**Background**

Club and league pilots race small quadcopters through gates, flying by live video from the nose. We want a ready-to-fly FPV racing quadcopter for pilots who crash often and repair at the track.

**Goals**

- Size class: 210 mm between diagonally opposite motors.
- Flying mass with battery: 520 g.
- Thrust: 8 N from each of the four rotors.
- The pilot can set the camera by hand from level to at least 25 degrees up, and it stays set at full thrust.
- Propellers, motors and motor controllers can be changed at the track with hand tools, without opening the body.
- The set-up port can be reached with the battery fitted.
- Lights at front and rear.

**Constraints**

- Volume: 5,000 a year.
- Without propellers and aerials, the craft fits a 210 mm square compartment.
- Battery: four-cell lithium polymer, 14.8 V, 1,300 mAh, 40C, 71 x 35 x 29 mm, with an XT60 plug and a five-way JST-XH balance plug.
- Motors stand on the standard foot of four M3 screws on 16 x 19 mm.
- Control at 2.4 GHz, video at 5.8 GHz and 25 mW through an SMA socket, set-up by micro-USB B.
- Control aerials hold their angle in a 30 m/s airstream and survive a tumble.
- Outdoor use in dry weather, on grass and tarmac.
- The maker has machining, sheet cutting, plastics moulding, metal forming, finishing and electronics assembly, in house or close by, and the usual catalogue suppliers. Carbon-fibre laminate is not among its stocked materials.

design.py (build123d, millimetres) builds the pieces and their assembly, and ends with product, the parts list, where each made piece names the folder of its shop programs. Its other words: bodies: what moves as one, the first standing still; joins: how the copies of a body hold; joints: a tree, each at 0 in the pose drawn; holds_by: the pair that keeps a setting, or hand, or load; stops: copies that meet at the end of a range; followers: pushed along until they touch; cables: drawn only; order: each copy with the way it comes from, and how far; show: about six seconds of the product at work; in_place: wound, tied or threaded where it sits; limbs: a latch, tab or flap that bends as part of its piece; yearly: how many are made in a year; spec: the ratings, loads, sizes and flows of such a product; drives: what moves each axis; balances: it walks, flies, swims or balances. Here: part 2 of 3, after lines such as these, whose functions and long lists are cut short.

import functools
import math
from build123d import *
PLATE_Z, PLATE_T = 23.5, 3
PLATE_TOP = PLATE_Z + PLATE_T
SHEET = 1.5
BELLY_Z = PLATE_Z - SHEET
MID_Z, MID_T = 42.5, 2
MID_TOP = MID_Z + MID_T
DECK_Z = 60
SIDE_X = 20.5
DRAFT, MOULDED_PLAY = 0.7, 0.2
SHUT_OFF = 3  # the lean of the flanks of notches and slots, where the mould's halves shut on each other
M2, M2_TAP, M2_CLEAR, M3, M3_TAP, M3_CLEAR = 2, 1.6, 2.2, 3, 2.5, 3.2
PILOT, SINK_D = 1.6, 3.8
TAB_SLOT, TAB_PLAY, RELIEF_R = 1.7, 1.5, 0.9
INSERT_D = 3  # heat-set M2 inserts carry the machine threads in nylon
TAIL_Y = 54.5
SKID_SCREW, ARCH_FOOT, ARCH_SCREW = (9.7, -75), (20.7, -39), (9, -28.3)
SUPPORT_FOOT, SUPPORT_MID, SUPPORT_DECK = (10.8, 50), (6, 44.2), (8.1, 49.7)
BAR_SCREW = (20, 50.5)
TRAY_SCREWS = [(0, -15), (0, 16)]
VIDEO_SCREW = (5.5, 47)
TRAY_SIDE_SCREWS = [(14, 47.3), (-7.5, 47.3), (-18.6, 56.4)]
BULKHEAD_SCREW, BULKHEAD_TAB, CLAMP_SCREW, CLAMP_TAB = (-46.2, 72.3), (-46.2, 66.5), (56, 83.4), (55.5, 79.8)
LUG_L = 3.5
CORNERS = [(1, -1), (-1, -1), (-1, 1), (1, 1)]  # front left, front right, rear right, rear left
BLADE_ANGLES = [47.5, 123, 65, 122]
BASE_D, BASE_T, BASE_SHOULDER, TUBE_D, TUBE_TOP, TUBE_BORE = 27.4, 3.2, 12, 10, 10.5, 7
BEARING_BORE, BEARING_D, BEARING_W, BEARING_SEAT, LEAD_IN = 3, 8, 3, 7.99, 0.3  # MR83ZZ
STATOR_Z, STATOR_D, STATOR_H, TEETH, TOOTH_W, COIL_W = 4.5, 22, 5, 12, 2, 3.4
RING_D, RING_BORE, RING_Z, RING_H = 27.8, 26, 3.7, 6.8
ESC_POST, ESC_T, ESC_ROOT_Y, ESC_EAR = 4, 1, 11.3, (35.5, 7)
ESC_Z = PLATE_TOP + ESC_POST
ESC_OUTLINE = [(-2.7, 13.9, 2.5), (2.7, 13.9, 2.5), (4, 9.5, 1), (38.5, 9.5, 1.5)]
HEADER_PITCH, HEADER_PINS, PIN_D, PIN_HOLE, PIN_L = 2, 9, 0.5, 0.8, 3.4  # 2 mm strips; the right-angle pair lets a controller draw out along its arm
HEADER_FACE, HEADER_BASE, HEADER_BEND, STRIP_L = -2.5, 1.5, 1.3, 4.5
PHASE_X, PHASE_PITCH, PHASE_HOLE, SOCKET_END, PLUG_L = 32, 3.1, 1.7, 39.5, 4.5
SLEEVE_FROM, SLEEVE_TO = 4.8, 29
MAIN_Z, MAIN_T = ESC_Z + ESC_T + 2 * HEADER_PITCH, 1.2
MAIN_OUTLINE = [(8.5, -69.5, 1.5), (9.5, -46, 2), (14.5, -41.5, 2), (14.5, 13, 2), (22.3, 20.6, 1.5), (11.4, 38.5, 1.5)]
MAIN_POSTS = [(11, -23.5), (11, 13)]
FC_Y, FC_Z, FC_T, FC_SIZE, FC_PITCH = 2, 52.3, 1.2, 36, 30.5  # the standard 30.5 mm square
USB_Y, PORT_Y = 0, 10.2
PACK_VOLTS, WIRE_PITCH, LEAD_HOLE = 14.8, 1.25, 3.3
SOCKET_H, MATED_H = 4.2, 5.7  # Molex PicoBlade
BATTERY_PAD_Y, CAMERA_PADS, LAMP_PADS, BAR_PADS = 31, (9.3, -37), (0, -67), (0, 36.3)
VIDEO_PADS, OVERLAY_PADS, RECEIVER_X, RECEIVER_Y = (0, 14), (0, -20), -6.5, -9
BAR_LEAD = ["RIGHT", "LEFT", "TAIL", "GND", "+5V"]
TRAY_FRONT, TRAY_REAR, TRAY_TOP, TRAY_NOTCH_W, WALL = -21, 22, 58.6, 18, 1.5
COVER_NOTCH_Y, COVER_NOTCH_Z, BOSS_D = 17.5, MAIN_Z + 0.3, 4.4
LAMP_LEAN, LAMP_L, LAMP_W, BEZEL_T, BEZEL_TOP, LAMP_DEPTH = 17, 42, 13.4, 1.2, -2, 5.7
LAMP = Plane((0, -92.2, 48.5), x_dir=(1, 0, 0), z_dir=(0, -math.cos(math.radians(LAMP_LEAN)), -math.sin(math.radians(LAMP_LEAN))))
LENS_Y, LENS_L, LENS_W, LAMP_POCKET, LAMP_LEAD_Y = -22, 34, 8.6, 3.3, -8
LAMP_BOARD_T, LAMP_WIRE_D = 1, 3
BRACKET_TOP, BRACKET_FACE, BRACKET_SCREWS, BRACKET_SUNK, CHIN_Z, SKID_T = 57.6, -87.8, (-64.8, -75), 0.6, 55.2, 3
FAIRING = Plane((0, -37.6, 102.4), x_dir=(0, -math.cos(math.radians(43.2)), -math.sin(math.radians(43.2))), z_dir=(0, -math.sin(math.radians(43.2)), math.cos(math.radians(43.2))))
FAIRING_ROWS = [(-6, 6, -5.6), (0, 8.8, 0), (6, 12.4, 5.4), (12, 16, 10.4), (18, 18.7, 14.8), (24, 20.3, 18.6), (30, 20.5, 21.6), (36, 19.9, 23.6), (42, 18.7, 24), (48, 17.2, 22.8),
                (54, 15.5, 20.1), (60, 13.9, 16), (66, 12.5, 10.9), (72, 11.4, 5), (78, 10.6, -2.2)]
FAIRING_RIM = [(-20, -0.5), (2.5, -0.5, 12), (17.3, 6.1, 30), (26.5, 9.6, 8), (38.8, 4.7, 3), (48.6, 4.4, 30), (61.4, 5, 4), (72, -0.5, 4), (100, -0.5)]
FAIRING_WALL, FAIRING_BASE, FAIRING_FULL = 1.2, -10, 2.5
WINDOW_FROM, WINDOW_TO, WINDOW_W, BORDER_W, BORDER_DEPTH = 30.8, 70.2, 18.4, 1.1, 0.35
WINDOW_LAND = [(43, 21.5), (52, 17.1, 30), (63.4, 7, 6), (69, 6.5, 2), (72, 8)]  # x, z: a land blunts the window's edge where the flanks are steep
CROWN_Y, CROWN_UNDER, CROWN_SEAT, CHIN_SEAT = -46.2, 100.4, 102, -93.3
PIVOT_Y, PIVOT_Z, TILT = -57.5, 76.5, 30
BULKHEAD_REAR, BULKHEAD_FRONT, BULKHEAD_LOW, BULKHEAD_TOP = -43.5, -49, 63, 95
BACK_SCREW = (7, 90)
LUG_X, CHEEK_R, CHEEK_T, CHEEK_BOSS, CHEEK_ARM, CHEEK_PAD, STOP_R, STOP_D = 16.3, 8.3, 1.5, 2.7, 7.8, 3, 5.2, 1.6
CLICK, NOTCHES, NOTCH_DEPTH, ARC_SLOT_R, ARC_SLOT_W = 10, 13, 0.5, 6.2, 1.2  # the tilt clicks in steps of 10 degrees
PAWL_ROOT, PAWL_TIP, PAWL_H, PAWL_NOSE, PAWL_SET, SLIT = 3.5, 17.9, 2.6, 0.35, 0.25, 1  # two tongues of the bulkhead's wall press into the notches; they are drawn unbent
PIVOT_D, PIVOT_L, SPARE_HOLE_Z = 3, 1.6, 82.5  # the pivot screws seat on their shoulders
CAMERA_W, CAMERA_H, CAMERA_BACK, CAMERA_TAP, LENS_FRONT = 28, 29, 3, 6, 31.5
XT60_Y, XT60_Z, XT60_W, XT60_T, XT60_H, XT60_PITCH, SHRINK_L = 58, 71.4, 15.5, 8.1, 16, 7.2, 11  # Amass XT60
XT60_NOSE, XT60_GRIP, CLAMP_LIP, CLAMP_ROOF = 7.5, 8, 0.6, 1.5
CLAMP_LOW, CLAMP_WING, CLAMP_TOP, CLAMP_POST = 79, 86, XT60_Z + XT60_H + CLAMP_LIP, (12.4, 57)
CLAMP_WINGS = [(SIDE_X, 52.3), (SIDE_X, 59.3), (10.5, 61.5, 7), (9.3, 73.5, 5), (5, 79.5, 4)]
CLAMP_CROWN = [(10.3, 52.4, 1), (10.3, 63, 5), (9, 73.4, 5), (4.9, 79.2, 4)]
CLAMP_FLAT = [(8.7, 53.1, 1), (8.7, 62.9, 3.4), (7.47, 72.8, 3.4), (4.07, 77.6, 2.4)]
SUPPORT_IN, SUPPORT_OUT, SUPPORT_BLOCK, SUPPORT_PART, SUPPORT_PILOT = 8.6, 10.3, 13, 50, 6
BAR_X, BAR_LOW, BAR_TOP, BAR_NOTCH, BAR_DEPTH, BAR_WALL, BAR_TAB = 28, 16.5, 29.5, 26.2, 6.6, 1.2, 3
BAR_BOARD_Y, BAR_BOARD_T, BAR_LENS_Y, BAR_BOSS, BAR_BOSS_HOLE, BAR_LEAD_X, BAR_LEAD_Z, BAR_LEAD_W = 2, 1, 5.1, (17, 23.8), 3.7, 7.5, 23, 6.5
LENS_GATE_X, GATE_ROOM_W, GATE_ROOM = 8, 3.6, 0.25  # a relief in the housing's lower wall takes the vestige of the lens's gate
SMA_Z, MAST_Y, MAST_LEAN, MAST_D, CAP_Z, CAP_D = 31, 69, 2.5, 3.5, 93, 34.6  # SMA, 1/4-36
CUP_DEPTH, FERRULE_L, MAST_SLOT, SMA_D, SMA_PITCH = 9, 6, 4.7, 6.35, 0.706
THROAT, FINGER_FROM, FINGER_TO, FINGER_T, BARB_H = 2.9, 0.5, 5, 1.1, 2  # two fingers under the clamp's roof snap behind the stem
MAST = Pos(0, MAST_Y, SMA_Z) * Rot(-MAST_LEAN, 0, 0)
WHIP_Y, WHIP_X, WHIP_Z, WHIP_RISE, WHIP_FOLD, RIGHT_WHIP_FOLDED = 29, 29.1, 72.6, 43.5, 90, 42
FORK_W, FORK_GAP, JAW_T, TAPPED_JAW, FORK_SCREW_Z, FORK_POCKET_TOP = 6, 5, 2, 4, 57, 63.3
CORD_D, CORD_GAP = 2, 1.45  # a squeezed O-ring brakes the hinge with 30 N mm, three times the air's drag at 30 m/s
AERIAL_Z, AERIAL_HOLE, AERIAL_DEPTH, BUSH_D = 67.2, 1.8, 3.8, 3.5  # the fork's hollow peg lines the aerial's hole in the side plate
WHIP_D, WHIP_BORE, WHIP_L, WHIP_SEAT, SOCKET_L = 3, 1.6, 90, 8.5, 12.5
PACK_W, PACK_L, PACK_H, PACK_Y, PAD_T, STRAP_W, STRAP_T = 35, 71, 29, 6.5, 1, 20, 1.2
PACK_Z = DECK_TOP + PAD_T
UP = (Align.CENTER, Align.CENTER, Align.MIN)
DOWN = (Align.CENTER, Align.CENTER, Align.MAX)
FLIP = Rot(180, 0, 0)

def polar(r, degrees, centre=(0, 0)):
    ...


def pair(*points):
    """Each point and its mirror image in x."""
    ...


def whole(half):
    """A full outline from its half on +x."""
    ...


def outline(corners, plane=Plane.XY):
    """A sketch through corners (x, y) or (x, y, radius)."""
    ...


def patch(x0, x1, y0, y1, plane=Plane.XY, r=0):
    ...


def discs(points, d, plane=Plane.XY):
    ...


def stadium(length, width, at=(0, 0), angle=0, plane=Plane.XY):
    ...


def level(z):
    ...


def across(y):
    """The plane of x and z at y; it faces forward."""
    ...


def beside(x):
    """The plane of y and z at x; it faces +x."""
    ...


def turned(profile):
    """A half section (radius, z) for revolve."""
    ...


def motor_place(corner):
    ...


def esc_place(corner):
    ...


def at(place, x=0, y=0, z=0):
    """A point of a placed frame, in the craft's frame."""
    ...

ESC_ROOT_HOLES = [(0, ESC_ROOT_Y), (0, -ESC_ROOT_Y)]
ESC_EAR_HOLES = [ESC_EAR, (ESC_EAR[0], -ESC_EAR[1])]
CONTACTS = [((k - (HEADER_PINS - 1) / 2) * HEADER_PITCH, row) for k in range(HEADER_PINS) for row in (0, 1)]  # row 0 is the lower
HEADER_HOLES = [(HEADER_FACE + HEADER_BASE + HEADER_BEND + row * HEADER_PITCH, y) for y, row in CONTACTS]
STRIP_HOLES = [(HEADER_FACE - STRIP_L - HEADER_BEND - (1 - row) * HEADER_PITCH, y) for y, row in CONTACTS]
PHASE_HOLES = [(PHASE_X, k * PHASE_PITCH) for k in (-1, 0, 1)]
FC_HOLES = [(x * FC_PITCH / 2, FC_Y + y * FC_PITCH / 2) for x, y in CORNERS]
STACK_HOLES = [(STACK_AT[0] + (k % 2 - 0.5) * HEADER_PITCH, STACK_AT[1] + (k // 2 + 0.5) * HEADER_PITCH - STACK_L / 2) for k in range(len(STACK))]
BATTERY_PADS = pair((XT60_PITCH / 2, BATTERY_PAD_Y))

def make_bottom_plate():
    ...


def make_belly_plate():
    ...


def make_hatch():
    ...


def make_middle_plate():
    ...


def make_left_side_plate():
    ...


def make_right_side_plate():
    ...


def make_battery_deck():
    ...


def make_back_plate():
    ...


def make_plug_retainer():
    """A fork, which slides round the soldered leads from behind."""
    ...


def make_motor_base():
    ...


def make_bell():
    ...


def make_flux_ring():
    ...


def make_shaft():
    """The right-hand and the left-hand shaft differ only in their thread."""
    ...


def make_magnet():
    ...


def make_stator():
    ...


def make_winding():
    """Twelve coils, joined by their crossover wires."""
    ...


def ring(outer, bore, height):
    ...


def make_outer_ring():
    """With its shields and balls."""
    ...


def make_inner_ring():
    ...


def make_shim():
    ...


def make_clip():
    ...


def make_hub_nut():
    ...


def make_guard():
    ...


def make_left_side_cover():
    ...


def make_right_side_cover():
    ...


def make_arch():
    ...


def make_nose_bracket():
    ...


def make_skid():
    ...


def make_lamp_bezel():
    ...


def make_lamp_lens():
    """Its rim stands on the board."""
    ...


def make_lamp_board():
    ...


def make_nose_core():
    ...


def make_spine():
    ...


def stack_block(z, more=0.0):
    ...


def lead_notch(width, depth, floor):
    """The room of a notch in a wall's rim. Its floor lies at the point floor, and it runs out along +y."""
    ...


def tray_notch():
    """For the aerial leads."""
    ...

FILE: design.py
def make_controller_tray():
    height, floor = TRAY_TOP - MID_TOP, MID_TOP + WALL
    with BuildPart() as part:
        extrude(patch(-SIDE_X, SIDE_X, TRAY_FRONT, TRAY_REAR, level(TRAY_TOP)), -height)
        extrude(outline([(TRAY_FRONT + 0.2, MID_TOP), (TRAY_REAR - 0.2, MID_TOP), (TRAY_REAR, TRAY_TOP), (TRAY_FRONT, TRAY_TOP)], Plane.YZ), SIDE_X, both=True, mode=Mode.INTERSECT)
        extrude(outline(whole([(15.9, TRAY_FRONT + WALL, 0.5), (15.9, -16.5, 0.5), (SIDE_X - WALL, -16.5, 0.5), (SIDE_X - WALL, TRAY_REAR - WALL, 1)]), level(TRAY_TOP)), WALL - height, taper=DRAFT, mode=Mode.SUBTRACT)
        for y, z in TRAY_SIDE_SCREWS[:2]:
            for side in (1, -1):
                extrude(patch(side * 15.6, side * (SIDE_X - 0.5), y - 2, y + 2, level(floor - 0.1)), z + 2.1 - floor, taper=1)
        extrude(discs(FC_HOLES, BOSS_D, level(floor - 0.1)), FC_Z - floor + 0.1, taper=DRAFT)
        extrude(discs(TRAY_SCREWS, BOSS_D, level(floor - 0.1)), 3, taper=DRAFT)
        extrude(discs(FC_HOLES, PILOT + 0.06, level(FC_Z)), -5.6, taper=DRAFT, mode=Mode.SUBTRACT)
        extrude(discs(TRAY_SCREWS, PILOT, level(MID_TOP)), 5, mode=Mode.SUBTRACT)
        extrude(stack_block(MID_TOP, MOULDED_PLAY), WALL, taper=-20, mode=Mode.SUBTRACT)  # it leads the stacking header to its socket
        for y in (USB_Y, PORT_Y):
            extrude(outline([(y - 4.3, FC_Z + 0.9), (y + 4.3, FC_Z + 0.9), (y + 4.45, TRAY_TOP + 1), (y - 4.45, TRAY_TOP + 1)], beside(-SIDE_X)), WALL + 0.5, mode=Mode.SUBTRACT)
        add(tray_notch(), mode=Mode.SUBTRACT)
        for side in (1, -1):
            extrude(discs(TRAY_SIDE_SCREWS, PILOT, beside(side * SIDE_X)), -side * 5.2, mode=Mode.SUBTRACT)
    return part.part


def lead_slot():
    """Where the power leads pass the tail support's top."""
    return outline(whole([(6, 45), (6, 61.3, 2)]), level(DECK_Z + 0.1))


def make_tail_support():
    front = whole([(SUPPORT_BLOCK, PLATE_TOP), (SUPPORT_BLOCK, 37.5), (SUPPORT_OUT, 39.8), (SUPPORT_OUT, DECK_Z)])
    side = [(44, PLATE_TOP), (54.2, PLATE_TOP), (55, 39.5), (59.6, 52.5), (64.5, 53.5), (64.5, DECK_Z), (47.5, DECK_Z), (47.5, MID_Z), (41.5, MID_Z), (41.5, 38.5), (44, 37.5)]
    rooms = [whole([(SUPPORT_IN, PLATE_TOP - 2), (SUPPORT_IN, MID_Z - 4, 1)]), whole([(SUPPORT_IN, MID_Z + 0.2), (SUPPORT_IN, DECK_Z - 4, 1)])]
    with BuildPart() as part:
        extrude(outline(front, across(SUPPORT_PART)), 16, both=True, taper=DRAFT)
        extrude(outline(side, Plane.YZ), SUPPORT_BLOCK, both=True, mode=Mode.INTERSECT)
        extrude(outline(whole([(15, 40), (15, 55.1), (SUPPORT_OUT + 0.1, 55.1), (9.4, 59), (5, 65)]), level(PLATE_TOP)), 40, mode=Mode.INTERSECT)  # 3 clear of the propellers
        for room in rooms:
            for sign in (1, -1):
                extrude(outline(room, across(SUPPORT_PART + sign * 15)), sign * 15, taper=DRAFT, mode=Mode.SUBTRACT)
        extrude(lead_slot(), -5, taper=1, mode=Mode.SUBTRACT)
        extrude(patch(-SUPPORT_IN + 0.3, SUPPORT_IN - 0.3, 47.5, 60, level(MID_Z + 1)), -6, taper=1, mode=Mode.SUBTRACT)
        extrude(discs(pair(SUPPORT_FOOT), PILOT, level(PLATE_TOP)), SUPPORT_PILOT, mode=Mode.SUBTRACT)
        extrude(discs(pair(SUPPORT_MID), PILOT, level(MID_Z + 0.5)), -5.5, mode=Mode.SUBTRACT)
        extrude(discs(pair(SUPPORT_DECK), PILOT, level(DECK_Z)), -5.2, mode=Mode.SUBTRACT)
    return part.part


def xt60_face(less, plane):
    """The keyed outline of an XT60 plug."""
    x, y, key = XT60_W / 2 - less, XT60_T / 2 - less, 2.2 - less / 2
    return outline([(-x, -y), (x - key, -y), (x, key - y), (x, y - key), (x - key, y), (-x, y)], plane)


MAST_CLAMP_Y = at(MAST, z=CLAMP_LOW + BARB_H - SMA_Z)[1]


def mast_room():
    """The slot through which the stem swings in from the left."""
    with BuildPart() as part:
        extrude(stadium(20 + MAST_SLOT, MAST_SLOT, (10, MAST_CLAMP_Y), 0, level(CLAMP_TOP)), CLAMP_LOW - CLAMP_TOP, taper=SHUT_OFF)
    return part.part


def make_tail_clamp():
    plug, roof, flank = Plane((0, XT60_Y, CLAMP_LOW)), CLAMP_TOP - CLAMP_ROOF, MAST_SLOT / 2 + FINGER_T
    with BuildPart() as part:
        extrude(outline(whole(CLAMP_WINGS), level(CLAMP_LOW)), CLAMP_WING - CLAMP_LOW, taper=DRAFT)
        loft([outline(whole(CLAMP_CROWN), level(CLAMP_WING)), outline(whole(CLAMP_FLAT), level(CLAMP_TOP))], ruled=True)
        extrude(outline(whole([(7.8, 63.8, 1), (7.4, 73, 3), (4, 77.6, 3)]), level(CLAMP_LOW)), roof - CLAMP_LOW, taper=2, mode=Mode.SUBTRACT)
        for corners in ([(-flank, -flank, 2.6), (FINGER_FROM - SLIT, -flank), (FINGER_FROM - SLIT, flank), (-flank, flank, 2.6)],
                        [(FINGER_FROM, -flank), (FINGER_TO, -flank), (FINGER_TO, flank), (FINGER_FROM, flank)]):  # the stem's seat, and the fingers
            extrude(outline(corners, Plane((0, MAST_CLAMP_Y, roof))), CLAMP_LOW - roof, taper=DRAFT)
        add(mast_room(), mode=Mode.SUBTRACT)
        for side in (1, -1):
            barb = [(FINGER_FROM + 0.1, MAST_SLOT / 2 - 0.1), (1.2, THROAT / 2), (1.8, THROAT / 2), (FINGER_TO - 0.2, MAST_SLOT / 2 - 0.25), (FINGER_TO - 0.2, MAST_SLOT / 2 - 0.1)]
            extrude(outline([(x, side * y) for x, y in barb], Plane((0, MAST_CLAMP_Y, CLAMP_LOW))), BARB_H)
        extrude(discs(pair(CLAMP_POST), BOSS_D + 0.2, level(CLAMP_LOW)), XT60_Z - CLAMP_LOW, taper=DRAFT)
        extrude(discs(pair(CLAMP_POST), PILOT + 0.06, level(XT60_Z)), CLAMP_WING - XT60_Z - 2, taper=0.55, mode=Mode.SUBTRACT)  # they also core the wings
        extrude(xt60_face(-0.25, plug), XT60_Z + XT60_H - CLAMP_LOW, taper=DRAFT, mode=Mode.SUBTRACT)
        extrude(xt60_face(0.6, plug), CLAMP_TOP - CLAMP_LOW, mode=Mode.SUBTRACT)
        extrude(xt60_face(0.35, plug.offset(CLAMP_TOP - CLAMP_LOW)), -0.25, taper=45, mode=Mode.SUBTRACT)  # the lip leads the plug in
        extrude(stadium(LUG_L, TAB_SLOT - 0.2, CLAMP_TAB, 0, beside(SIDE_X - 1)), SHEET + 0.9)
        extrude(stadium(LUG_L, TAB_SLOT - 0.2, CLAMP_TAB, 0, beside(1 - SIDE_X)), -SHEET - 0.9)
        for side in (1, -1):
            extrude(discs([CLAMP_SCREW], PILOT, beside(side * SIDE_X)), -side * 5.4, mode=Mode.SUBTRACT)
    return part.part


# ================================================================ tail light bar; x across, y up, z aft from the plate's edge
BAR = Plane((0, TAIL_Y, 0), x_dir=(-1, 0, 0), z_dir=(0, 1, 0))


def bar_face(less, plane=Plane.XY):
    x, r = BAR_X - less, max(3.2 - less, 0.6)
    return outline(whole([(x, BAR_LOW + less, r), (x, BAR_TOP - less, r), (15.6 + less / 2, BAR_TOP - less, 1), (12.8 + less / 2, BAR_NOTCH - less, 1)]), plane)


def bar_notch():
    """For the lead."""
    sill = BAR_BOARD_Y + BAR_BOARD_T
    return lead_notch(BAR_LEAD_W, BAR_DEPTH - sill, (-BAR_LEAD_X, BAR_NOTCH - 2, sill))


def make_bar_housing():
    with BuildPart() as part:
        extrude(bar_face(0, level(BAR_DEPTH)), -BAR_DEPTH, taper=DRAFT)
        extrude(bar_face(BAR_WALL, level(BAR_DEPTH)), BAR_BOARD_Y - BAR_DEPTH, taper=DRAFT, mode=Mode.SUBTRACT)
        extrude(bar_face(BAR_WALL + 0.9, level(BAR_BOARD_Y)), BAR_WALL - BAR_BOARD_Y, mode=Mode.SUBTRACT)
        extrude(discs(pair(BAR_BOSS), 3.4, level(BAR_WALL)), BAR_LENS_Y - BAR_WALL, taper=DRAFT)
        extrude(discs(pair(BAR_BOSS), 1.3, level(BAR_LENS_Y)), -4.4, mode=Mode.SUBTRACT)
        for x, _ in pair(BAR_SCREW):
            extrude(patch(x - 3.5, x + 3.5, PLATE_TOP, PLATE_TOP + BAR_TAB - 0.1, level(0.5)), -7.5, taper=DRAFT)
        extrude(discs(pair((BAR_SCREW[0], BAR_SCREW[1] - TAIL_Y)), M2_CLEAR, across(BAR_TOP)), BAR_TAB + 0.2, mode=Mode.SUBTRACT)
        add(bar_notch(), mode=Mode.SUBTRACT)
        relief = patch(LENS_GATE_X - GATE_ROOM_W / 2, LENS_GATE_X + GATE_ROOM_W / 2, BAR_LOW + BAR_WALL - GATE_ROOM, BAR_LOW + 2 * BAR_WALL, level(BAR_DEPTH), r=0.3)
        extrude(relief, BAR_LENS_Y - 0.5 - BAR_DEPTH, taper=DRAFT, mode=Mode.SUBTRACT)
    return part.part


def make_bar_lens():
    """Four feet press the board on its ledge."""
    feet = pair((BAR_X - 2.6, BAR_LOW + 6), (12, BAR_NOTCH - 2.3))
    with BuildPart() as part:
        extrude(bar_face(BAR_WALL + 0.15, level(BAR_LENS_Y)), BAR_WALL, taper=1)
        extrude(discs(feet, 1.6, level(BAR_LENS_Y)), BAR_BOARD_Y + BAR_BOARD_T - BAR_LENS_Y, taper=1)
        extrude(discs(pair(BAR_BOSS), 1.8, level(BAR_LENS_Y)), BAR_WALL, mode=Mode.SUBTRACT)
    return part.part


def make_bar_board():
    with BuildPart() as part:
        extrude(bar_face(BAR_WALL + 0.2), BAR_BOARD_T)
        extrude(discs(pair(BAR_BOSS), BAR_BOSS_HOLE), BAR_BOARD_T, mode=Mode.SUBTRACT)
    return part.part


# ================================================================ fairing and camera
def fairing_body(wall):
    """The solid that the fairing's outside bounds, or with a wall its inside."""
    sections = []
    for k, (x, half, crown) in enumerate(FAIRING_ROWS):
        a, b = FAIRING_ROWS[max(k - 1, 0)], FAIRING_ROWS[min(k + 1, len(FAIRING_ROWS) - 1)]
        half, crown = (v - wall * math.hypot(1, (b[i] - a[i]) / (b[0] - a[0])) for i, v in ((1, half), (2, crown)))
        points = []
        for angle in range(0, 181, 15):
            c, s = polar(1, angle)
            r = (abs(c) ** FAIRING_FULL + abs(s) ** FAIRING_FULL) ** (-1 / FAIRING_FULL)
            points.append(Vector(x, half * r * c, FAIRING_BASE + (crown - FAIRING_BASE) * r * s))
        sections.append(Wire([Edge.make_spline(points, parameters=list(range(len(points)))), Edge.make_line(points[-1], points[0])]))
    return Solid.make_loft(sections)


def under_rim():
    return outline([*FAIRING_RIM, (FAIRING_RIM[-1][0], -30), (FAIRING_RIM[0][0], -30)], Plane.XZ)


def fairing_openings():
    with BuildSketch(level(FAIRING_BASE - 1)) as sketch:
        with Locations(((WINDOW_FROM + WINDOW_TO) / 2, 0)):
            SlotOverall(WINDOW_TO - WINDOW_FROM, WINDOW_W)
        with Locations((5.6, 6), (5.6, -6)):
            Circle(0.9)
    return sketch.sketch


def window_border():
    """The shallow step round the window, with the land on its edge."""
    with BuildPart() as skin:
        add(fairing_body(BORDER_DEPTH))
        extrude(outline([*WINDOW_LAND, (WINDOW_LAND[-1][0], 30), (WINDOW_LAND[0][0], 30)], Plane.XZ), 30, both=True, mode=Mode.SUBTRACT)
    with BuildPart() as part:
        extrude(stadium(WINDOW_TO - WINDOW_FROM + 2 * BORDER_W, WINDOW_W + 2 * BORDER_W, ((WINDOW_FROM + WINDOW_TO) / 2, 0), plane=level(FAIRING_BASE + 1)), 50)
        add(skin.part, mode=Mode.SUBTRACT)
    return part.part


def in_fairing(point, normal):
    """A plane of the craft's frame, in the fairing's."""
    return Plane(FAIRING.location.inverse() * Plane(point, x_dir=(1, 0, 0), z_dir=normal).location)


FAIRING_PADS = [in_fairing((0, CROWN_Y, CROWN_UNDER), (0, 0, 1)), in_fairing((0, BRACKET_FACE - ESC_POST, CHIN_Z), (0, -1, 0))]
FAIRING_SEATS = [in_fairing((0, CROWN_Y, CROWN_SEAT), (0, 0, 1)), in_fairing((0, CHIN_SEAT, CHIN_Z), (0, -1, 0))]


def fairing_cones(planes, r, height):
    """Screw pads and seats; their flanks are flat enough to leave the mould."""
    return [Solid.make_cone(r, r + 1.2 * height, height, plane) for plane in planes]


def make_fairing():
    with BuildPart() as part:
        add(fairing_body(0))
        add(fairing_body(FAIRING_WALL).cut(*fairing_cones(FAIRING_PADS, 1.9, 1.1)), mode=Mode.SUBTRACT)
        extrude(under_rim(), 30, both=True, mode=Mode.SUBTRACT)
        extrude(fairing_openings(), 50, mode=Mode.SUBTRACT)
        add(window_border(), mode=Mode.SUBTRACT)
        add(fairing_cones(FAIRING_SEATS, 2, 1), mode=Mode.SUBTRACT)
        for seat in FAIRING_SEATS:
            extrude(discs([(0, 0)], M2_CLEAR, seat), -3, mode=Mode.SUBTRACT)
    return part.part


STOP_AT = polar(STOP_R, -TILT / 2, (PIVOT_Y, PIVOT_Z))
PAWL_Y, PAWL_Z = polar(CHEEK_R - NOTCH_DEPTH + PAWL_NOSE * math.sqrt(2) - PAWL_SET, CLICK, (PIVOT_Y, PIVOT_Z))
LUG_IN, LUG_RIB = CAMERA_W / 2 + 0.2, 2
GATE_X = LUG_IN - LUG_RIB - 0.1


def pawl_gate(side):
    """Where a tongue passes under the lug and its rib."""
    return patch(BULKHEAD_FRONT - 1.8, BULKHEAD_FRONT, PAWL_Z - PAWL_H / 2 - SLIT, PAWL_Z + PAWL_H / 2 + SLIT, beside(side * GATE_X))


def make_bulkhead():
    depth = BULKHEAD_REAR - BULKHEAD_FRONT
    front, rear = across(BULKHEAD_FRONT), across(BULKHEAD_REAR)
    with BuildPart() as part:
        extrude(outline([(BULKHEAD_FRONT + 0.5, PIVOT_Z + 13), (PIVOT_Y - 2.8, PIVOT_Z + 1.6, 2.6), (PIVOT_Y - 2.8, PIVOT_Z - 1.6, 2.6), (BULKHEAD_FRONT + 0.5, PIVOT_Z - 11)], Plane.YZ), LUG_X)
        with BuildSketch(across(BULKHEAD_FRONT + 0.5)):
            with Locations((LUG_IN, PIVOT_Z)):
                Rectangle(4, 30, align=(Align.MIN, Align.CENTER))
                Rectangle(2 * LUG_RIB, 5.4)
        extrude(amount=13, taper=DRAFT, mode=Mode.INTERSECT)
        extrude(stadium(LUG_L, TAB_SLOT - 0.2, BULKHEAD_TAB, 90, beside(SIDE_X - 1)), SHEET + 0.9)
        mirror(about=Plane.YZ)
        extrude(outline(whole([(SIDE_X, BULKHEAD_LOW, 1), (SIDE_X, BULKHEAD_TOP, 5), (4.5, BULKHEAD_TOP), (2.2, CROWN_UNDER)]), front), -depth, taper=DRAFT)
        low, boss, top = BULKHEAD_LOW + WALL, BULKHEAD_SCREW[1], BULKHEAD_TOP - WALL
        inner = SIDE_X - WALL
        extrude(outline(whole([(inner, low, 0.5), (inner, boss - 2.1, 0.5), (15, boss - 2.1, 0.5), (15, boss + 2.1, 0.5), (inner, boss + 2.1, 0.5), (inner, top, 3.5)]), rear), depth - WALL, taper=1, mode=Mode.SUBTRACT)
        extrude(discs(pair(BACK_SCREW), BOSS_D, across(BULKHEAD_FRONT + 1)), 1 - depth, taper=DRAFT)
        extrude(discs(pair(BACK_SCREW), PILOT, rear), depth, mode=Mode.SUBTRACT)
        extrude(discs([(0, CROWN_Y)], PILOT, level(CROWN_UNDER)), -5.5, mode=Mode.SUBTRACT)
        for side in (1, -1):
            extrude(discs([BULKHEAD_SCREW], PILOT, beside(side * SIDE_X)), -side * 6, mode=Mode.SUBTRACT)
            extrude(discs([(BULKHEAD_SCREW[0], SPARE_HOLE_Z)], PILOT, beside(side * SIDE_X)), -side * (WALL + 0.3), mode=Mode.SUBTRACT)
            extrude(discs([(PIVOT_Y, PIVOT_Z)], INSERT_D, beside(side * LUG_X)), -side * 5, mode=Mode.SUBTRACT)
            inside, outside = ([(PAWL_ROOT, z), (x, z), (x, -z), (PAWL_ROOT, -z)] for x, z in ((PAWL_TIP, PAWL_H / 2), (PAWL_TIP + SLIT, PAWL_H / 2 + SLIT)))
            extrude(outline([(side * x, PAWL_Z + z) for x, z in (*outside, *inside[::-1])], front), -WALL, mode=Mode.SUBTRACT)
            extrude(pawl_gate(side), side * (LUG_X - GATE_X), mode=Mode.SUBTRACT)
            tooth = [(PAWL_Y - 2 * PAWL_NOSE, PAWL_Z, PAWL_NOSE), *(polar(2, a, (PAWL_Y - 2 * PAWL_NOSE, PAWL_Z)) for a in (-30, 30))]
            extrude(outline(tooth, beside(side * GATE_X)), side * (PAWL_TIP - GATE_X))
            extrude(discs([STOP_AT], STOP_D, beside(side * (LUG_X - 0.5))), side * (CHEEK_T + 0.4))  # the tilt's stop
    return part.part


def make_camera_cheek():
    """x points forward from the pivot and z outward."""
    sweep, sector = TILT - 2 * math.degrees(0.1 / STOP_R), (NOTCHES - 1) * CLICK
    with BuildPart() as part:
        with BuildSketch():
            Circle(CHEEK_R)
            with PolarLocations(CHEEK_R - NOTCH_DEPTH, NOTCHES, 180 - sector / 2, sector, endpoint=True):
                Polygon((0, 0), (0.7, -0.7), (0.7, 0.7), align=None, mode=Mode.SUBTRACT)
            with Locations((CAMERA_BACK, 0)):
                Rectangle(CHEEK_R, 3 * CHEEK_R, align=(Align.MIN, Align.CENTER), mode=Mode.SUBTRACT)
        extrude(amount=CHEEK_T)
        with BuildSketch():
            Circle(4.2)
            with Locations((CHEEK_ARM, 0)):
                Circle(2.8)
            Polygon(polar(4.2, -80), polar(2.8, -80, (CHEEK_ARM, 0)), polar(2.8, 80, (CHEEK_ARM, 0)), polar(4.2, 80), align=None)
        extrude(amount=CHEEK_BOSS)
        extrude(stadium(6.2, 4.2, (CHEEK_ARM - 0.4, 0)), -CHEEK_PAD, taper=1)  # keys into the camera
        for r, arc, width in ((ARC_SLOT_R, sector - CLICK, ARC_SLOT_W), (STOP_R, sweep, STOP_D + 0.2)):
            with BuildSketch():
                SlotArc(Edge.make_three_point_arc(*(polar(r, 180 + k * arc / 2) for k in (-1, 0, 1))), width)
            extrude(amount=CHEEK_T, mode=Mode.SUBTRACT)
        extrude(discs([(0, 0)], 5.4, level(CHEEK_T)), CHEEK_BOSS, mode=Mode.SUBTRACT)
        extrude(discs([(0, 0)], PIVOT_D + MOULDED_PLAY), CHEEK_T, mode=Mode.SUBTRACT)
        extrude(discs([(CHEEK_ARM, 0)], M2_CLEAR), 5, both=True, mode=Mode.SUBTRACT)
    return part.part

def make_camera():
    """The origin is the pivot; it looks along -y."""
    x, z = CAMERA_W / 2, CAMERA_H / 2
    with BuildPart() as part:
        extrude(patch(-x, x, -z, z, across(-CAMERA_BACK), r=4), 7.5)
        loft([patch(-x, x, -z, z, across(-CAMERA_BACK - 7.5), r=4), patch(-9.5, 9.5, -9.5, 9.5, across(-15.5), r=4)])
        revolve(outline([(0, -15), (7.8, -15), (7.8, -20.5), (6, -21), (6, -26), (6.8, -26.3), (6.8, -LENS_FRONT, 0.5), (4.7, -LENS_FRONT), (4, 1.5 - LENS_FRONT), (0, 1.5 - LENS_FRONT)]), Axis.Y)  # M12 x 0.5 lens
        extrude(discs([(0, -18)], 3, level(7.4)), 1.7)
        for side in (1, -1):
            extrude(stadium(12.3, 4.3, (3.4 - CHEEK_ARM, 0), 0, beside(side * x)), side * (LUG_X - CHEEK_PAD - x), mode=Mode.SUBTRACT)
            extrude(discs([(-CHEEK_ARM, 0)], M2, beside(side * x)), -side * CAMERA_TAP, mode=Mode.SUBTRACT)
    return part.part


def make_camera_glass():
    with BuildPart() as part:
        revolve(outline([(0, 1.5 - LENS_FRONT), (3.2, 1.5 - LENS_FRONT), (2.4, 0.5 - LENS_FRONT, 2), (0, 0.4 - LENS_FRONT)]), Axis.Y)
    return part.part


def make_camera_plug():
    with BuildPart() as part:
        extrude(patch(-12, -6.5, -12.5, -9, across(-CAMERA_BACK)), -3.2)
    return part.part


# ================================================================ whips
WHIP = Plane((WHIP_X, 0, WHIP_Z), x_dir=(math.cos(math.radians(WHIP_RISE)), 0, math.sin(math.radians(WHIP_RISE))), z_dir=(-math.sin(math.radians(WHIP_RISE)), 0, math.cos(math.radians(WHIP_RISE))))
FORK_SEAT = SIDE_X + SHEET + 3


def on_whip(along, up):
    return at(WHIP.location, along, 0, up)[::2]


def fork_pocket():
    """It cores the root, against the side plate."""
    with BuildPart() as part:
        extrude(patch(-1.5, 1.5, FORK_SCREW_Z + 3.2, FORK_POCKET_TOP, beside(SIDE_X + SHEET - 0.5), r=0.6), 4.8, taper=1)
    return part.part


def make_whip_fork(drilled=True):
    root, gap, half = SIDE_X + SHEET, FORK_GAP / 2, FORK_W / 2
    side = [(root, 52), (root + 1.5, 52), (*on_whip(2.4, -gap - JAW_T - 0.7), 1), on_whip(2.4, -gap), on_whip(-half, -gap), on_whip(-half, gap), on_whip(2.4, gap), (*on_whip(2.4, gap + TAPPED_JAW), 1), on_whip(-2.4, gap + TAPPED_JAW), (root, 74.4)]
    with BuildPart() as part:
        extrude(outline(side, Plane.XZ), half, both=True)
        extrude(outline([(*on_whip(a, n), 0.4) for a, n in ((-4.2, -2.3), (-4.2, 1.8), (-6.3, 0.9), (-7, -2.3))], Plane.XZ), half, both=True, mode=Mode.SUBTRACT)
        add(fork_pocket(), mode=Mode.SUBTRACT)
        extrude(discs([(0, AERIAL_Z)], BUSH_D, beside(root)), -SHEET - 0.1)
        extrude(discs([(0, AERIAL_Z)], AERIAL_HOLE, beside(root)), AERIAL_DEPTH, both=True, mode=Mode.SUBTRACT)
        extrude(discs([(0, FORK_SCREW_Z)], M2_CLEAR, beside(root)), 10, mode=Mode.SUBTRACT)
        extrude(discs([(0, FORK_SCREW_Z)], 4, beside(FORK_SEAT)), 6, mode=Mode.SUBTRACT)
        extrude(patch(-2.1, 3, -half, half, WHIP.offset(-gap - JAW_T)), -4, mode=Mode.SUBTRACT)  # the pin's seat is an open step
        if drilled:
            extrude(discs([(0, 0)], M2_CLEAR, WHIP), -8, mode=Mode.SUBTRACT)
            extrude(discs([(0, 0)], PILOT, WHIP), 8, mode=Mode.SUBTRACT)
    return part.part


def make_whip_socket():
    """x runs up the whip and z along the pin. The tongue's square heel is the forward stop."""
    half = FORK_W / 2 - 0.02
    with BuildPart() as part:
        revolve(outline([(4.1, 0), (4.1, 4.2, 0.6), (9, 2.8), (10.5, 2.8), (10.7, 3.1), (SOCKET_L, 3.1, 0.4), (SOCKET_L, 0)]), Axis.X)
        for side in (1, -1):
            extrude(patch(4, 9, -5, 5, across(side * half)), -side * 2, mode=Mode.SUBTRACT)
        extrude(outline([(5, -half), (5, half), (-half, half, half), (-half, -half)], level(FORK_GAP / 2)), CORD_GAP - FORK_GAP)
        extrude(outline([(5, -2.6, 0.4), (7.8, -1.1, 0.4), (7.8, 1.1, 0.4), (5, 2.6, 0.4)], Plane.XZ), 4, both=True, mode=Mode.SUBTRACT)
        extrude(discs([(0, 0)], WHIP_D + 0.1, beside(WHIP_SEAT)), SOCKET_L, mode=Mode.SUBTRACT)
        extrude(discs([(0, 0)], WHIP_BORE, beside(7)), SOCKET_L, mode=Mode.SUBTRACT)
        extrude(discs([(0, 0)], M2_CLEAR), FORK_GAP, both=True, mode=Mode.SUBTRACT)
    return part.part


def make_hinge_ring():
    with BuildPart() as part:
        Torus((M2 + CORD_D) / 2, CORD_D / 2)
    return part.part


def make_whip_tube():
    return ring(WHIP_D, WHIP_BORE, WHIP_L)


def make_whip_cap():
    r = WHIP_BORE / 2
    barbs = [p for z in (-5, -3.4, -1.8) for p in ((r - 0.05, z), (r + 0.12, z + 1), (r + 0.12, z + 1.6))]
    with BuildPart() as part:
        revolve(turned([(0, -5), *barbs, (r + 0.12, 0), (1.6, 0), (1.6, 0.6), (1.35, 0.8), (1.6, 1), (1.6, 2, 0.6), (0, 2)]), Axis.Z)
    return part.part


# ================================================================ video antenna; z runs up the stem
def make_antenna_dome():
    r = CAP_D / 2
    with BuildPart() as part:
        revolve(turned([(r, 0), (r - 0.1, 3), (r - 0.9, 3.3), (11, 8.3, 10), (7, 9.4), (6.8, 9.2), (0, 9.2), (0, 8), (6.8, 8), (10.5, 7.1, 9), (r - 1.9, 2.6), (r - 1.3, 2), (r - 1.2, 0)]), Axis.Z)
    return part.part


def make_antenna_cup():
    r, bore = CAP_D / 2, MAST_D / 2 + 0.03
    with BuildPart() as part:
        revolve(turned([(r, 0), (r - 0.1, -2.8), (r - 2.6, -5.2, 2), (5, -7), (4.2, -CUP_DEPTH), (bore, -CUP_DEPTH), (bore, -5), (3.2, -5), (3.4, -5.9), (r - 3.3, -3.9, 1), (r - 2.4, -2.6), (r - 2.3, 1.2), (r - 1.35, 1.2), (r - 1.3, 0)]), Axis.Z)
    return part.part


def make_antenna_element():
    """Three lobes on a semi-rigid coaxial stem."""
    with BuildPart() as part:
        Cylinder(MAST_D / 2, CAP_Z + 2, align=UP)
        for k in range(3):
            lobe = Plane(Pos(0, 0, CAP_Z + 0.8) * Rot(0, 0, 120 * k) * Rot(24, 0, 0))
            extrude(outline([(0, 0), (13.2, -8.2, 2.4), (13.2, 8.2, 2.4)], lobe), 0.4, both=True)
            extrude(outline([(3, 0), (12.4, -6.7, 1.6), (12.4, 6.7, 1.6)], lobe), 0.4, both=True, mode=Mode.SUBTRACT)
    return part.part


def make_antenna_ferrule():
    return ring(4.3, MAST_D, FERRULE_L)


def make_sma_plug():
    """Right-angle plug; the origin is on both of its axes."""
    with BuildPart() as part:
        Box(6.2, 6.2, 6.2)
        extrude(discs([(0, 0)], 5.4, across(-3)), 2.2)
        extrude(discs([(0, 0)], 4.8, across(3)), -0.5)
        extrude(patch(-2.6, 2.6, -0.3, 0.3, across(3.5).rotated((0, 50, 0))), 0.4, mode=Mode.SUBTRACT)
        with BuildSketch(across(-5)):
            RegularPolygon(4, 6, major_radius=False)
        extrude(amount=6.5)
        extrude(discs([(0, 0)], SMA_D, across(-11.5)), -4.5, mode=Mode.SUBTRACT)
        extrude(discs([(0, 0)], MAST_D + 0.06, Plane(Rot(-MAST_LEAN, 0, 0))), 5, mode=Mode.SUBTRACT)
    return part.part


def make_antenna_sleeve():
    with BuildPart() as part:
        revolve(turned([(MAST_D / 2, 3.3), (2.9, 3.3), (2.9, 14.5), (2.2, 15.5), (2.1, 22), (MAST_D / 2, 22)]), Axis.Z)
    return part.part


# ================================================================ electrics
def make_esc_board():
    with BuildPart() as part:
        extrude(outline([*ESC_OUTLINE, *((x, -y, r) for x, y, r in reversed(ESC_OUTLINE))]), ESC_T)
        for holes, d in ((ESC_ROOT_HOLES + ESC_EAR_HOLES, M2_CLEAR), (HEADER_HOLES, PIN_HOLE), (PHASE_HOLES, PHASE_HOLE)):
            extrude(discs(holes, d), ESC_T, mode=Mode.SUBTRACT)
    return part.part


def make_esc_sleeve():
    """Shrunk on the board's edges, over the parts on both sides."""
    def section(more):
        y = ESC_OUTLINE[-1][1] + more
        return outline(whole([(y - 0.7, -1.3 - more, 0.5), (y, -0.2), (y, ESC_T + 0.2), (y - 0.9, ESC_T + 1.9 + more, 0.9)]), beside(SLEEVE_FROM))

    with BuildPart() as part:
        extrude(section(0.35), SLEEVE_TO - SLEEVE_FROM)
        extrude(section(0), SLEEVE_TO - SLEEVE_FROM, mode=Mode.SUBTRACT)
    return part.part


def header_block(x):
    half = HEADER_PINS * HEADER_PITCH / 2
    return patch(-half, half, ESC_T, ESC_T + 2 * HEADER_PITCH, beside(x))


def contact_row(row, x, more=0.0):
    return discs([(y, ESC_T + (row + 0.5) * HEADER_PITCH) for y, r in CONTACTS if r == row], PIN_D + more, beside(x))


def make_pin_header():
    """Right-angle; its pins point inboard."""
    with BuildPart() as part:
        extrude(header_block(HEADER_FACE), HEADER_BASE)
        for row in (0, 1):
            extrude(contact_row(row, HEADER_FACE - PIN_L), HEADER_HOLES[row][0] + PIN_D - HEADER_FACE + PIN_L)
            extrude(discs(HEADER_HOLES[row::2], PIN_D + 0.1, level(-0.8)), 0.8 + ESC_T + (row + 0.5) * HEADER_PITCH + PIN_D)
    return part.part


def make_header_socket():
    """Right-angle; it hangs under the main board."""
    with BuildPart() as part:
        extrude(header_block(HEADER_FACE), -STRIP_L)
        for row in (0, 1):
            foot = ESC_T + (row + 0.5) * HEADER_PITCH - PIN_D
            extrude(contact_row(row, HEADER_FACE - STRIP_L), STRIP_HOLES[row][0] - PIN_D - HEADER_FACE + STRIP_L)
            extrude(discs(STRIP_HOLES[row::2], PIN_D + 0.1, level(foot)), MAIN_TOP + 0.8 - ESC_Z - foot)
            extrude(contact_row(row, HEADER_FACE, 0.1), -PIN_L - 0.3, mode=Mode.SUBTRACT)
    return part.part


def make_stack_socket():
    with BuildPart() as part:
        extrude(stack_block(MAIN_TOP), STRIP_L)
        extrude(discs(STACK_HOLES, PIN_D, level(MAIN_TOP)), -MAIN_T - 0.8)
        extrude(discs(STACK_HOLES, PIN_D + 0.1, level(MAIN_TOP + STRIP_L)), -PIN_L - 0.3, mode=Mode.SUBTRACT)
    return part.part


def make_stack_header():
    """Long pins in two carriers."""
    low = MAIN_TOP + STRIP_L
    with BuildPart() as part:
        extrude(discs(STACK_HOLES, PIN_D, level(low - PIN_L)), FC_Z + FC_T + 0.8 - low + PIN_L)
        extrude(stack_block(low), HEADER_BASE)
        extrude(stack_block(FC_Z), -HEADER_BASE)
    return part.part


PHASE_Z = ESC_T + 2


def make_phase_socket():
    with BuildPart() as part:
        extrude(patch(SLEEVE_TO + 0.4, SOCKET_END, -4.9, 4.9, level(ESC_T), r=0.6), 4)
        extrude(stadium(2 * ESC_EAR[1] + 4.4, 4.4, (ESC_EAR[0], 0), 90, level(ESC_T)), 2)
        extrude(discs(PHASE_HOLES, PHASE_HOLE - 0.2, level(-0.6)), 2)
        extrude(discs(ESC_EAR_HOLES, M2_CLEAR), 5, mode=Mode.SUBTRACT)
        extrude(discs([(y, PHASE_Z) for _, y in PHASE_HOLES], 2, beside(SOCKET_END)), -5, mode=Mode.SUBTRACT)
    return part.part


def make_bullet_plug():
    with BuildPart() as part:
        revolve(turned([(0, -4.5), (1, -4.5), (1, 0), (1.45, 0), (1.45, PLUG_L - 1), (1, PLUG_L), (0, PLUG_L)]), Axis.Z)
    return part.part


MAIN_TOP = MAIN_Z + MAIN_T
LEAD_SOCKETS = [Pos(*CAMERA_PADS, MAIN_TOP), Pos(*VIDEO_PADS, MAIN_Z) * FLIP]
OVERLAY_SOCKET, LAMP_SOCKET, BAR_SOCKET = Pos(*OVERLAY_PADS, MAIN_Z) * FLIP, Pos(*LAMP_PADS, MAIN_TOP), Pos(*BAR_PADS, MAIN_TOP)
MAIN_SOCKETS = [*((place, 3) for place in LEAD_SOCKETS), (OVERLAY_SOCKET, 5), (LAMP_SOCKET, 2), (BAR_SOCKET, len(BAR_LEAD))]
RECEIVER, RECEIVER_SOCKET = Pos(0, 0, MID_TOP + WALL), Pos(RECEIVER_X, RECEIVER_Y, 1.7) * Rot(90, 0, 0)
RADIO_SOCKET = Pos(RECEIVER_X, RECEIVER_Y, FC_Z + FC_T + 1.6) * Rot(90, 0, 0)


def make_main_board():
    with BuildPart() as part:
        extrude(outline(whole(MAIN_OUTLINE)), MAIN_T)
        extrude(discs(pair(*MAIN_POSTS), M2_CLEAR), MAIN_T, mode=Mode.SUBTRACT)
        extrude(discs(BATTERY_PADS, LEAD_HOLE), MAIN_T, mode=Mode.SUBTRACT)
        extrude(discs([at(place, *pin)[:2] for place, ways in MAIN_SOCKETS for pin in lead_pins(ways)], 0.5), MAIN_T, mode=Mode.SUBTRACT)
        extrude(discs([*(at(esc_place(c), *p)[:2] for c in CORNERS for p in STRIP_HOLES), *STACK_HOLES], PIN_HOLE), MAIN_T, mode=Mode.SUBTRACT)
    return part.part


def make_flight_controller():
    with BuildPart() as part:
        extrude(patch(-FC_SIZE / 2, FC_SIZE / 2, FC_Y - FC_SIZE / 2, FC_Y + FC_SIZE / 2, r=2.5), FC_T)
        extrude(discs(FC_HOLES, M2_CLEAR), FC_T, mode=Mode.SUBTRACT)
        extrude(discs(STACK_HOLES, PIN_HOLE), FC_T, mode=Mode.SUBTRACT)
    return part.part


def make_usb_socket():
    """Micro-USB B; its mouth faces -x."""
    shell = lambda less: outline(whole([(2.7 - less / 2, less), (3.75 - less, 1 + less / 2), (3.75 - less, 2.5 - less, 0.3)]), Plane.YZ)
    with BuildPart() as part:
        extrude(shell(0), 5.5)
        extrude(shell(0.3), 3.8, mode=Mode.SUBTRACT)
        extrude(patch(-2.5, 2.5, 1.3, 1.9, beside(0.8)), 3)
    return part.part


def make_port_socket():
    """JST SH, five ways; its mouth faces -x."""
    with BuildPart() as part:
        extrude(patch(-3.5, 3.5, 0, 2.9, Plane.YZ), 4.3)
        extrude(patch(-2.9, 2.9, 0.5, 2.4, Plane.YZ), 3, mode=Mode.SUBTRACT)
        extrude(discs([(k - 2, 1.5) for k in range(5)], 0.35, beside(0.8)), 2.2)
    return part.part


def lead_pins(ways):
    return [(WIRE_PITCH * (k - (ways - 1) / 2), 0) for k in range(ways)]


def plug_face(ways, tight=0.0):
    """Two ribs key the plug."""
    x = WIRE_PITCH * (ways - 1) / 2 + 0.9 + tight
    return outline(whole([(x, -1.1), (x, 1.1), (x - 0.5, 1.1), (x - 0.5, 0.7)]), level(SOCKET_H))


def lead_socket(ways, tails=True):
    with BuildPart() as part:
        Box(WIRE_PITCH * (ways - 1) + 3, 3.2, SOCKET_H, align=UP)
        extrude(plug_face(ways), -2.6, mode=Mode.SUBTRACT)
        if tails:
            extrude(discs(lead_pins(ways), 0.35), -MAIN_T - 0.6)
    return part.part


def lead_plug(ways):
    with BuildPart() as part:
        extrude(plug_face(ways, 0.03), -2.6)
        with Locations((0, 0, SOCKET_H)):
            Box(WIRE_PITCH * (ways - 1) + 3, 3.2, MATED_H - SOCKET_H, align=UP)
    return part.part


def module(x0, x1, y0, y1, height):
    """A bought circuit module: its board, and the can over its parts."""
    with BuildPart() as part:
        extrude(patch(x0, x1, y0, y1, r=1), 1.5)
        extrude(patch(x0 + 1, x1 - 1, y0 + 2.5, y1 - 1, level(1.5), r=0.5), height - 1.5)
    return part.part


def make_receiver():
    with BuildPart() as part:
        add([module(-12, 6, RECEIVER_Y, RECEIVER_Y + 22, 4), RECEIVER_SOCKET * lead_socket(3)])
    return part.part


def make_overlay_module():
    return module(-8, 8, -43, -28, 3.5)


def make_video_transmitter():
    with BuildPart() as part:
        add(module(-8, 8, 22, 43, 5))
        extrude(patch(-8, 8, 40, 50, r=1), 1.5)
        extrude(patch(-3.3, 3.3, 44, 50), SMA_Z - PLATE_TOP + 3.3)
        extrude(discs(pair(VIDEO_SCREW), M2_CLEAR), 1.5, mode=Mode.SUBTRACT)
        extrude(discs([(0, SMA_Z - PLATE_TOP)], SMA_D, across(48)), 48 - MAST_Y + 7.2)
    return part.part


def make_battery():
    with BuildPart() as part:
        Box(PACK_W, PACK_L, PACK_H, align=UP)
        fillet(part.edges(), 3)
    return part.part


def make_strap():
    x, top, t = PACK_W / 2, PACK_Z + PACK_H, STRAP_T
    loop = lambda more: outline(whole([(x + more, DECK_Z - more, more), (x + more, top + more, 3 + more)]), Plane.XZ)
    with BuildPart() as part:
        extrude(loop(t), STRAP_W / 2, both=True)
        extrude(outline([(-15, top + t - 0.1), (14, top + t - 0.1), (21.5, top - 0.6), (22.3, top + 0.8), (14, top + 2.4 * t, 10), (-15, top + 2.4 * t, 1)], Plane.XZ), STRAP_W / 2, both=True)
        extrude(loop(0), STRAP_W / 2, both=True, mode=Mode.SUBTRACT)
    return part.part


def make_buckle():
    x, top = -PACK_W / 2 - STRAP_T, PACK_Z + PACK_H
    with BuildPart() as part:
        extrude(patch(-STRAP_W / 2 - 2.6, STRAP_W / 2 + 2.6, top - 8.8, top + 2, beside(x), r=1.8), -1.6)
        extrude(patch(-STRAP_W / 2, STRAP_W / 2, top - 7, top + 0.2, beside(x)), -1.6, mode=Mode.SUBTRACT)
    return part.part


XT60_PINS = pair((XT60_PITCH / 2, 0))


def xt60_grip():
    """The sunk panels of both flat faces, with their ribs."""
    with BuildPart() as part:
        for side in (1, -1):
            face = across(side * XT60_T / 2)
            extrude(patch(-5, 4.5, 1.2, 6.8, face), side * 0.3)
            for k in range(5):
                extrude(patch(-5, 4.5, 1.75 + k, 2.25 + k, face.offset(side * 0.1)), side * 0.2, mode=Mode.SUBTRACT)
    return part.part


def make_power_socket():
    """The fixed half, with pins in a shroud."""
    with BuildPart() as part:
        extrude(xt60_face(0, Plane.XY), XT60_H)
        extrude(xt60_face(0.9, level(XT60_H)), -XT60_NOSE, mode=Mode.SUBTRACT)
        extrude(discs(XT60_PINS, 3.5, level(-4)), XT60_H + 3)
        add(xt60_grip(), mode=Mode.SUBTRACT)
    return part.part


def make_power_plug():
    """The battery's half; the origin is under its grip."""
    with BuildPart() as part:
        extrude(xt60_face(0, Plane.XY), XT60_GRIP)
        extrude(xt60_face(0.9, Plane.XY), -XT60_NOSE)
        extrude(discs(XT60_PINS, 3.5, level(XT60_GRIP)), 4)
        extrude(discs(XT60_PINS, 3.5, level(-XT60_NOSE)), 7, mode=Mode.SUBTRACT)
        add(xt60_grip(), mode=Mode.SUBTRACT)
    return part.part


def make_lead_sleeve():
    return ring(4.4, 3.5, SHRINK_L)


def make_balance_plug():
    """JST XH, five ways; the wires enter at z = 0."""
    with BuildPart() as part:
        Box(13.3, 4.1, 7.5, align=UP)
        Box(14.8, 5.2, 1, align=UP)
        with Locations((0, 0, 7.5)):
            with GridLocations(2.5, 0, 5, 1):
                Box(1, 1, 3, align=DOWN, mode=Mode.SUBTRACT)
    return part.part


# ================================================================ fasteners
def pan_screw(d, length, head, height, tip=0.0):
    """Cross recess; tip is the length of a thread-forming screw's point."""
    end = [(0, -length), (0.2, -length), (d / 2, tip - length)] if tip else [(0, -length), (d / 2 - 0.25, -length), (d / 2, 0.25 - length)]
    with BuildPart() as part:
        revolve(turned([*end, (d / 2, 0), (head / 2, 0), (head / 2, height * 0.5), (head * 0.32, height), (0, height)]), Axis.Z)
        for angle in (0, 90):
            with Locations(Pos(0, 0, height) * Rot(0, 0, angle)):
                Box(head * 0.55, d * 0.22, height * 0.6, align=DOWN, mode=Mode.SUBTRACT)
    return part.part


def button_screw(d, length, head, height, key):
    with BuildPart() as part:
        with BuildSketch(Plane.XZ):
            with BuildLine():
                Polyline((head * 0.22, height), (0, height), (0, -length), (d / 2 - 0.3, -length), (d / 2, 0.3 - length), (d / 2, 0), (head / 2, 0), (head / 2, 0.25))
                RadiusArc((head / 2, 0.25), (head * 0.22, height), -head * 0.55)
            make_face()
        revolve(axis=Axis.Z)
        with BuildSketch(level(height)):
            RegularPolygon(key / 2, 6, major_radius=False)
        extrude(amount=-height * 0.65, mode=Mode.SUBTRACT)
    return part.part


def countersunk_screw(length):
    with BuildPart() as part:
        revolve(turned([(0, -length), (0.7, -length), (1, 0.5 - length), (1, 1 - SINK_D / 2), (SINK_D / 2, 0), (0, 0)]), Axis.Z)
        for angle in (0, 90):
            Box(2.1, 0.55, 0.8, rotation=(0, 0, angle), align=DOWN, mode=Mode.SUBTRACT)
    return part.part


def make_set_screw():
    with BuildPart() as part:
        revolve(turned([(0, -2), (0.75, -2), (1, -1.75), (1, 0), (0, 0)]), Axis.Z)
        with BuildSketch():
            RegularPolygon(0.45, 6, major_radius=False)
        extrude(amount=-0.8, mode=Mode.SUBTRACT)
    return part.part


def make_nut():
    with BuildPart() as part:
        with BuildSketch():
            RegularPolygon(2, 6, major_radius=False)
            Circle(M2 / 2, mode=Mode.SUBTRACT)
        extrude(amount=1.6)
        revolve(turned([(M2 / 2, 1.6), (1.9, 1.6), (1.6, 2.2), (M2 / 2, 2.2)]), Axis.Z)
    return part.part


def post(height):
    """An M2 male-female spacer, 3.2 across flats."""
    with BuildPart() as part:
        with BuildSketch():
            RegularPolygon(1.6, 6, major_radius=False)
        extrude(amount=height)
        Cylinder(M2 / 2, PLATE_T, align=DOWN)
        extrude(discs([(0, 0)], M2, level(height)), -3.6, mode=Mode.SUBTRACT)
    return part.part


def heat_set_insert(length):
    with BuildPart() as part:
        Cylinder(INSERT_D / 2, length, align=DOWN)
        Cylinder(M2 / 2, length, align=DOWN, mode=Mode.SUBTRACT)
    return part.part


def make_pivot_screw():
    with BuildPart() as part:
        add(button_screw(M2, PIVOT_L + 4, 4.6, 1.2, 1.3))
        Cylinder(PIVOT_D / 2, PIVOT_L, align=DOWN)
    return part.part


def toward(point, direction):
    """The place of a screw that bears at point and whose head looks along direction."""
    return Plane(point, z_dir=direction).location


def whip_place(side, fold=0):
    """The socket's place; it folds aft about its pin."""
    frame = Pos(0, WHIP_Y, 0) * (WHIP.location if side > 0 else Rot(0, 0, 180) * WHIP.location * Rot(180, 0, 0))
    return frame * Rot(0, 0, fold)


MOTORS = [motor_place(c) for c in CORNERS]
ROTORS = [Pos(m.position) * Rot(0, 0, a) for m, a in zip(MOTORS, BLADE_ANGLES)]
ESCS = [esc_place(c) for c in CORNERS]
WHIPS = [whip_place(1), whip_place(-1, RIGHT_WHIP_FOLDED)]
FORKS = [Pos(0, WHIP_Y, 0), Pos(0, WHIP_Y, 0) * Rot(0, 0, 180)]
CAMERA = Pos(0, PIVOT_Y, PIVOT_Z)
CHEEKS = [Plane((side * LUG_X, PIVOT_Y, PIVOT_Z), x_dir=(0, -1, 0), z_dir=(side, 0, 0)).location for side in (1, -1)]
BALANCE = Plane((-20, 63.5, 66), x_dir=(-0.7, 0, -0.7), z_dir=(0, 1, 0)).location
SIDES = (1, -1)
ABOVE, BELOW = (0, 0, 1), (0, 0, -1)
ALONG_X = Rot(0, 90, 0)

if __name__ == "__main__":
    guard, base, stator, winding, bell, flux_ring, magnet, shaft = make_guard(), make_motor_base(), make_stator(), make_winding(), make_bell(), make_flux_ring(), make_magnet(), make_shaft()
    outer_ring, inner_ring, shim, clip, set_screw = make_outer_ring(), make_inner_ring(), make_shim(), make_clip(), make_set_screw()
    esc, sleeve, header, header_socket, phase_socket, bullet = make_esc_board(), make_esc_sleeve(), make_pin_header(), make_header_socket(), make_phase_socket(), make_bullet_plug()
    cheek, fork, socket, tube, cap, lead_sleeve = make_camera_cheek(), make_whip_fork(), make_whip_socket(), make_whip_tube(), make_whip_cap(), make_lead_sleeve()
    short_post, tall_post, nut, countersunk = post(ESC_POST), post(MAIN_Z - PLATE_TOP), make_nut(), countersunk_screw(6)
    pivot_screw, motor_screw, lens_screw = make_pivot_screw(), button_screw(M3, 8, 5.7, 1.65, 2), pan_screw(1.6, 5, 3, 1.3, 1.3)
    nut_of_hub = make_hub_nut()
    pan = {n: pan_screw(M2, n, 4, 1.6) for n in (4, 6, 8, 10)}
    tapping = {n: pan_screw(M2, n, 3.8, 1.65, 1.6) for n in (6, 8, 11)}
    button = {n: button_screw(M2, n, 3.6, 1.2, 1.3) for n in (4, 6, 8, 10)}
    assembly = Compound(children=[
        Pos(0, 0, PLATE_Z) * make_bottom_plate(),  # Bottom plate-1
        *[Pos(*p, PLATE_TOP) * FLIP * heat_set_insert(3) for p in pair(SKID_SCREW)],  # Core insert
        Pos(0, 0, BELLY_Z) * make_belly_plate(),  # Belly plate-1
        Pos(0, 0, BELLY_Z) * make_hatch(),  # Hatch-1
        Pos(0, 0, MID_Z) * make_middle_plate(),  # Middle plate-1
        beside(SIDE_X).location * make_left_side_plate(),  # Left side plate-1
        beside(-SIDE_X - SHEET).location * make_right_side_plate(),  # Right side plate-1
        Pos(0, 0, DECK_Z) * make_battery_deck(),  # Battery deck-1
        across(BULKHEAD_REAR + SHEET).location * make_back_plate(),  # Back plate-1
        Pos(0, 0, XT60_Z - SHEET) * make_plug_retainer(),  # Plug retainer-1
        Location() * make_left_side_cover(),  # Left side cover-1
        Location() * make_right_side_cover(),  # Right side cover-1
        Location() * make_arch(),  # Arch-1
        Location() * make_spine(),  # Spine-1
        Location() * make_nose_core(),  # Nose core-1
        Location() * make_nose_bracket(),  # Nose bracket-1
        Pos(0, 0, BELLY_Z - SKID_T) * make_skid(),  # Skid-1
        LAMP.offset(-BEZEL_T).location * make_lamp_bezel(),  # Lamp bezel-1
        LAMP.offset(LAMP_BOARD_T - BEZEL_T - LAMP_POCKET).location * make_lamp_lens(),  # Lamp lens-1
        LAMP.offset(-BEZEL_T - LAMP_POCKET).location * make_lamp_board(),  # Lamp board-1
        Location() * make_controller_tray(),  # Controller tray-1
        Location() * make_tail_support(),  # Tail support-1
        Location() * make_tail_clamp(),  # Tail clamp-1
        BAR.location * make_bar_housing(),  # Bar housing-1
        BAR.location * make_bar_lens(),  # Bar lens-1
        BAR.offset(BAR_BOARD_Y).location * make_bar_board(),  # Bar board-1
        Location() * make_bulkhead(),  # Bulkhead-1
        FAIRING.location * make_fairing(),  # Fairing-1
        *[place * cheek for place in CHEEKS],  # Camera cheek
        CAMERA * make_camera(),  # Camera-1
        CAMERA * make_camera_glass(),  # Camera glass-1
        CAMERA * make_camera_plug(),  # Camera plug-1
        *[m * Pos(0, 0, -PLATE_TOP) * guard for m in MOTORS],  # Guard
        *[m * base for m in MOTORS],  # Motor base
        *[m * Pos(0, 0, STATOR_Z) * stator for m in MOTORS],  # Stator
        *[m * Pos(0, 0, STATOR_Z) * winding for m in MOTORS],  # Winding
        *[m * Pos(0, 0, z) * outer_ring for m in MOTORS for z in (0, TUBE_TOP - BEARING_W)],  # Bearing outer ring
        *[m * Pos(0, 0, z) * inner_ring for m in MOTORS for z in (0, TUBE_TOP - BEARING_W)],  # Bearing inner ring
        *[r * bell for r in ROTORS],  # Bell
        *[r * Pos(0, 0, RING_Z) * flux_ring for r in ROTORS],  # Flux ring
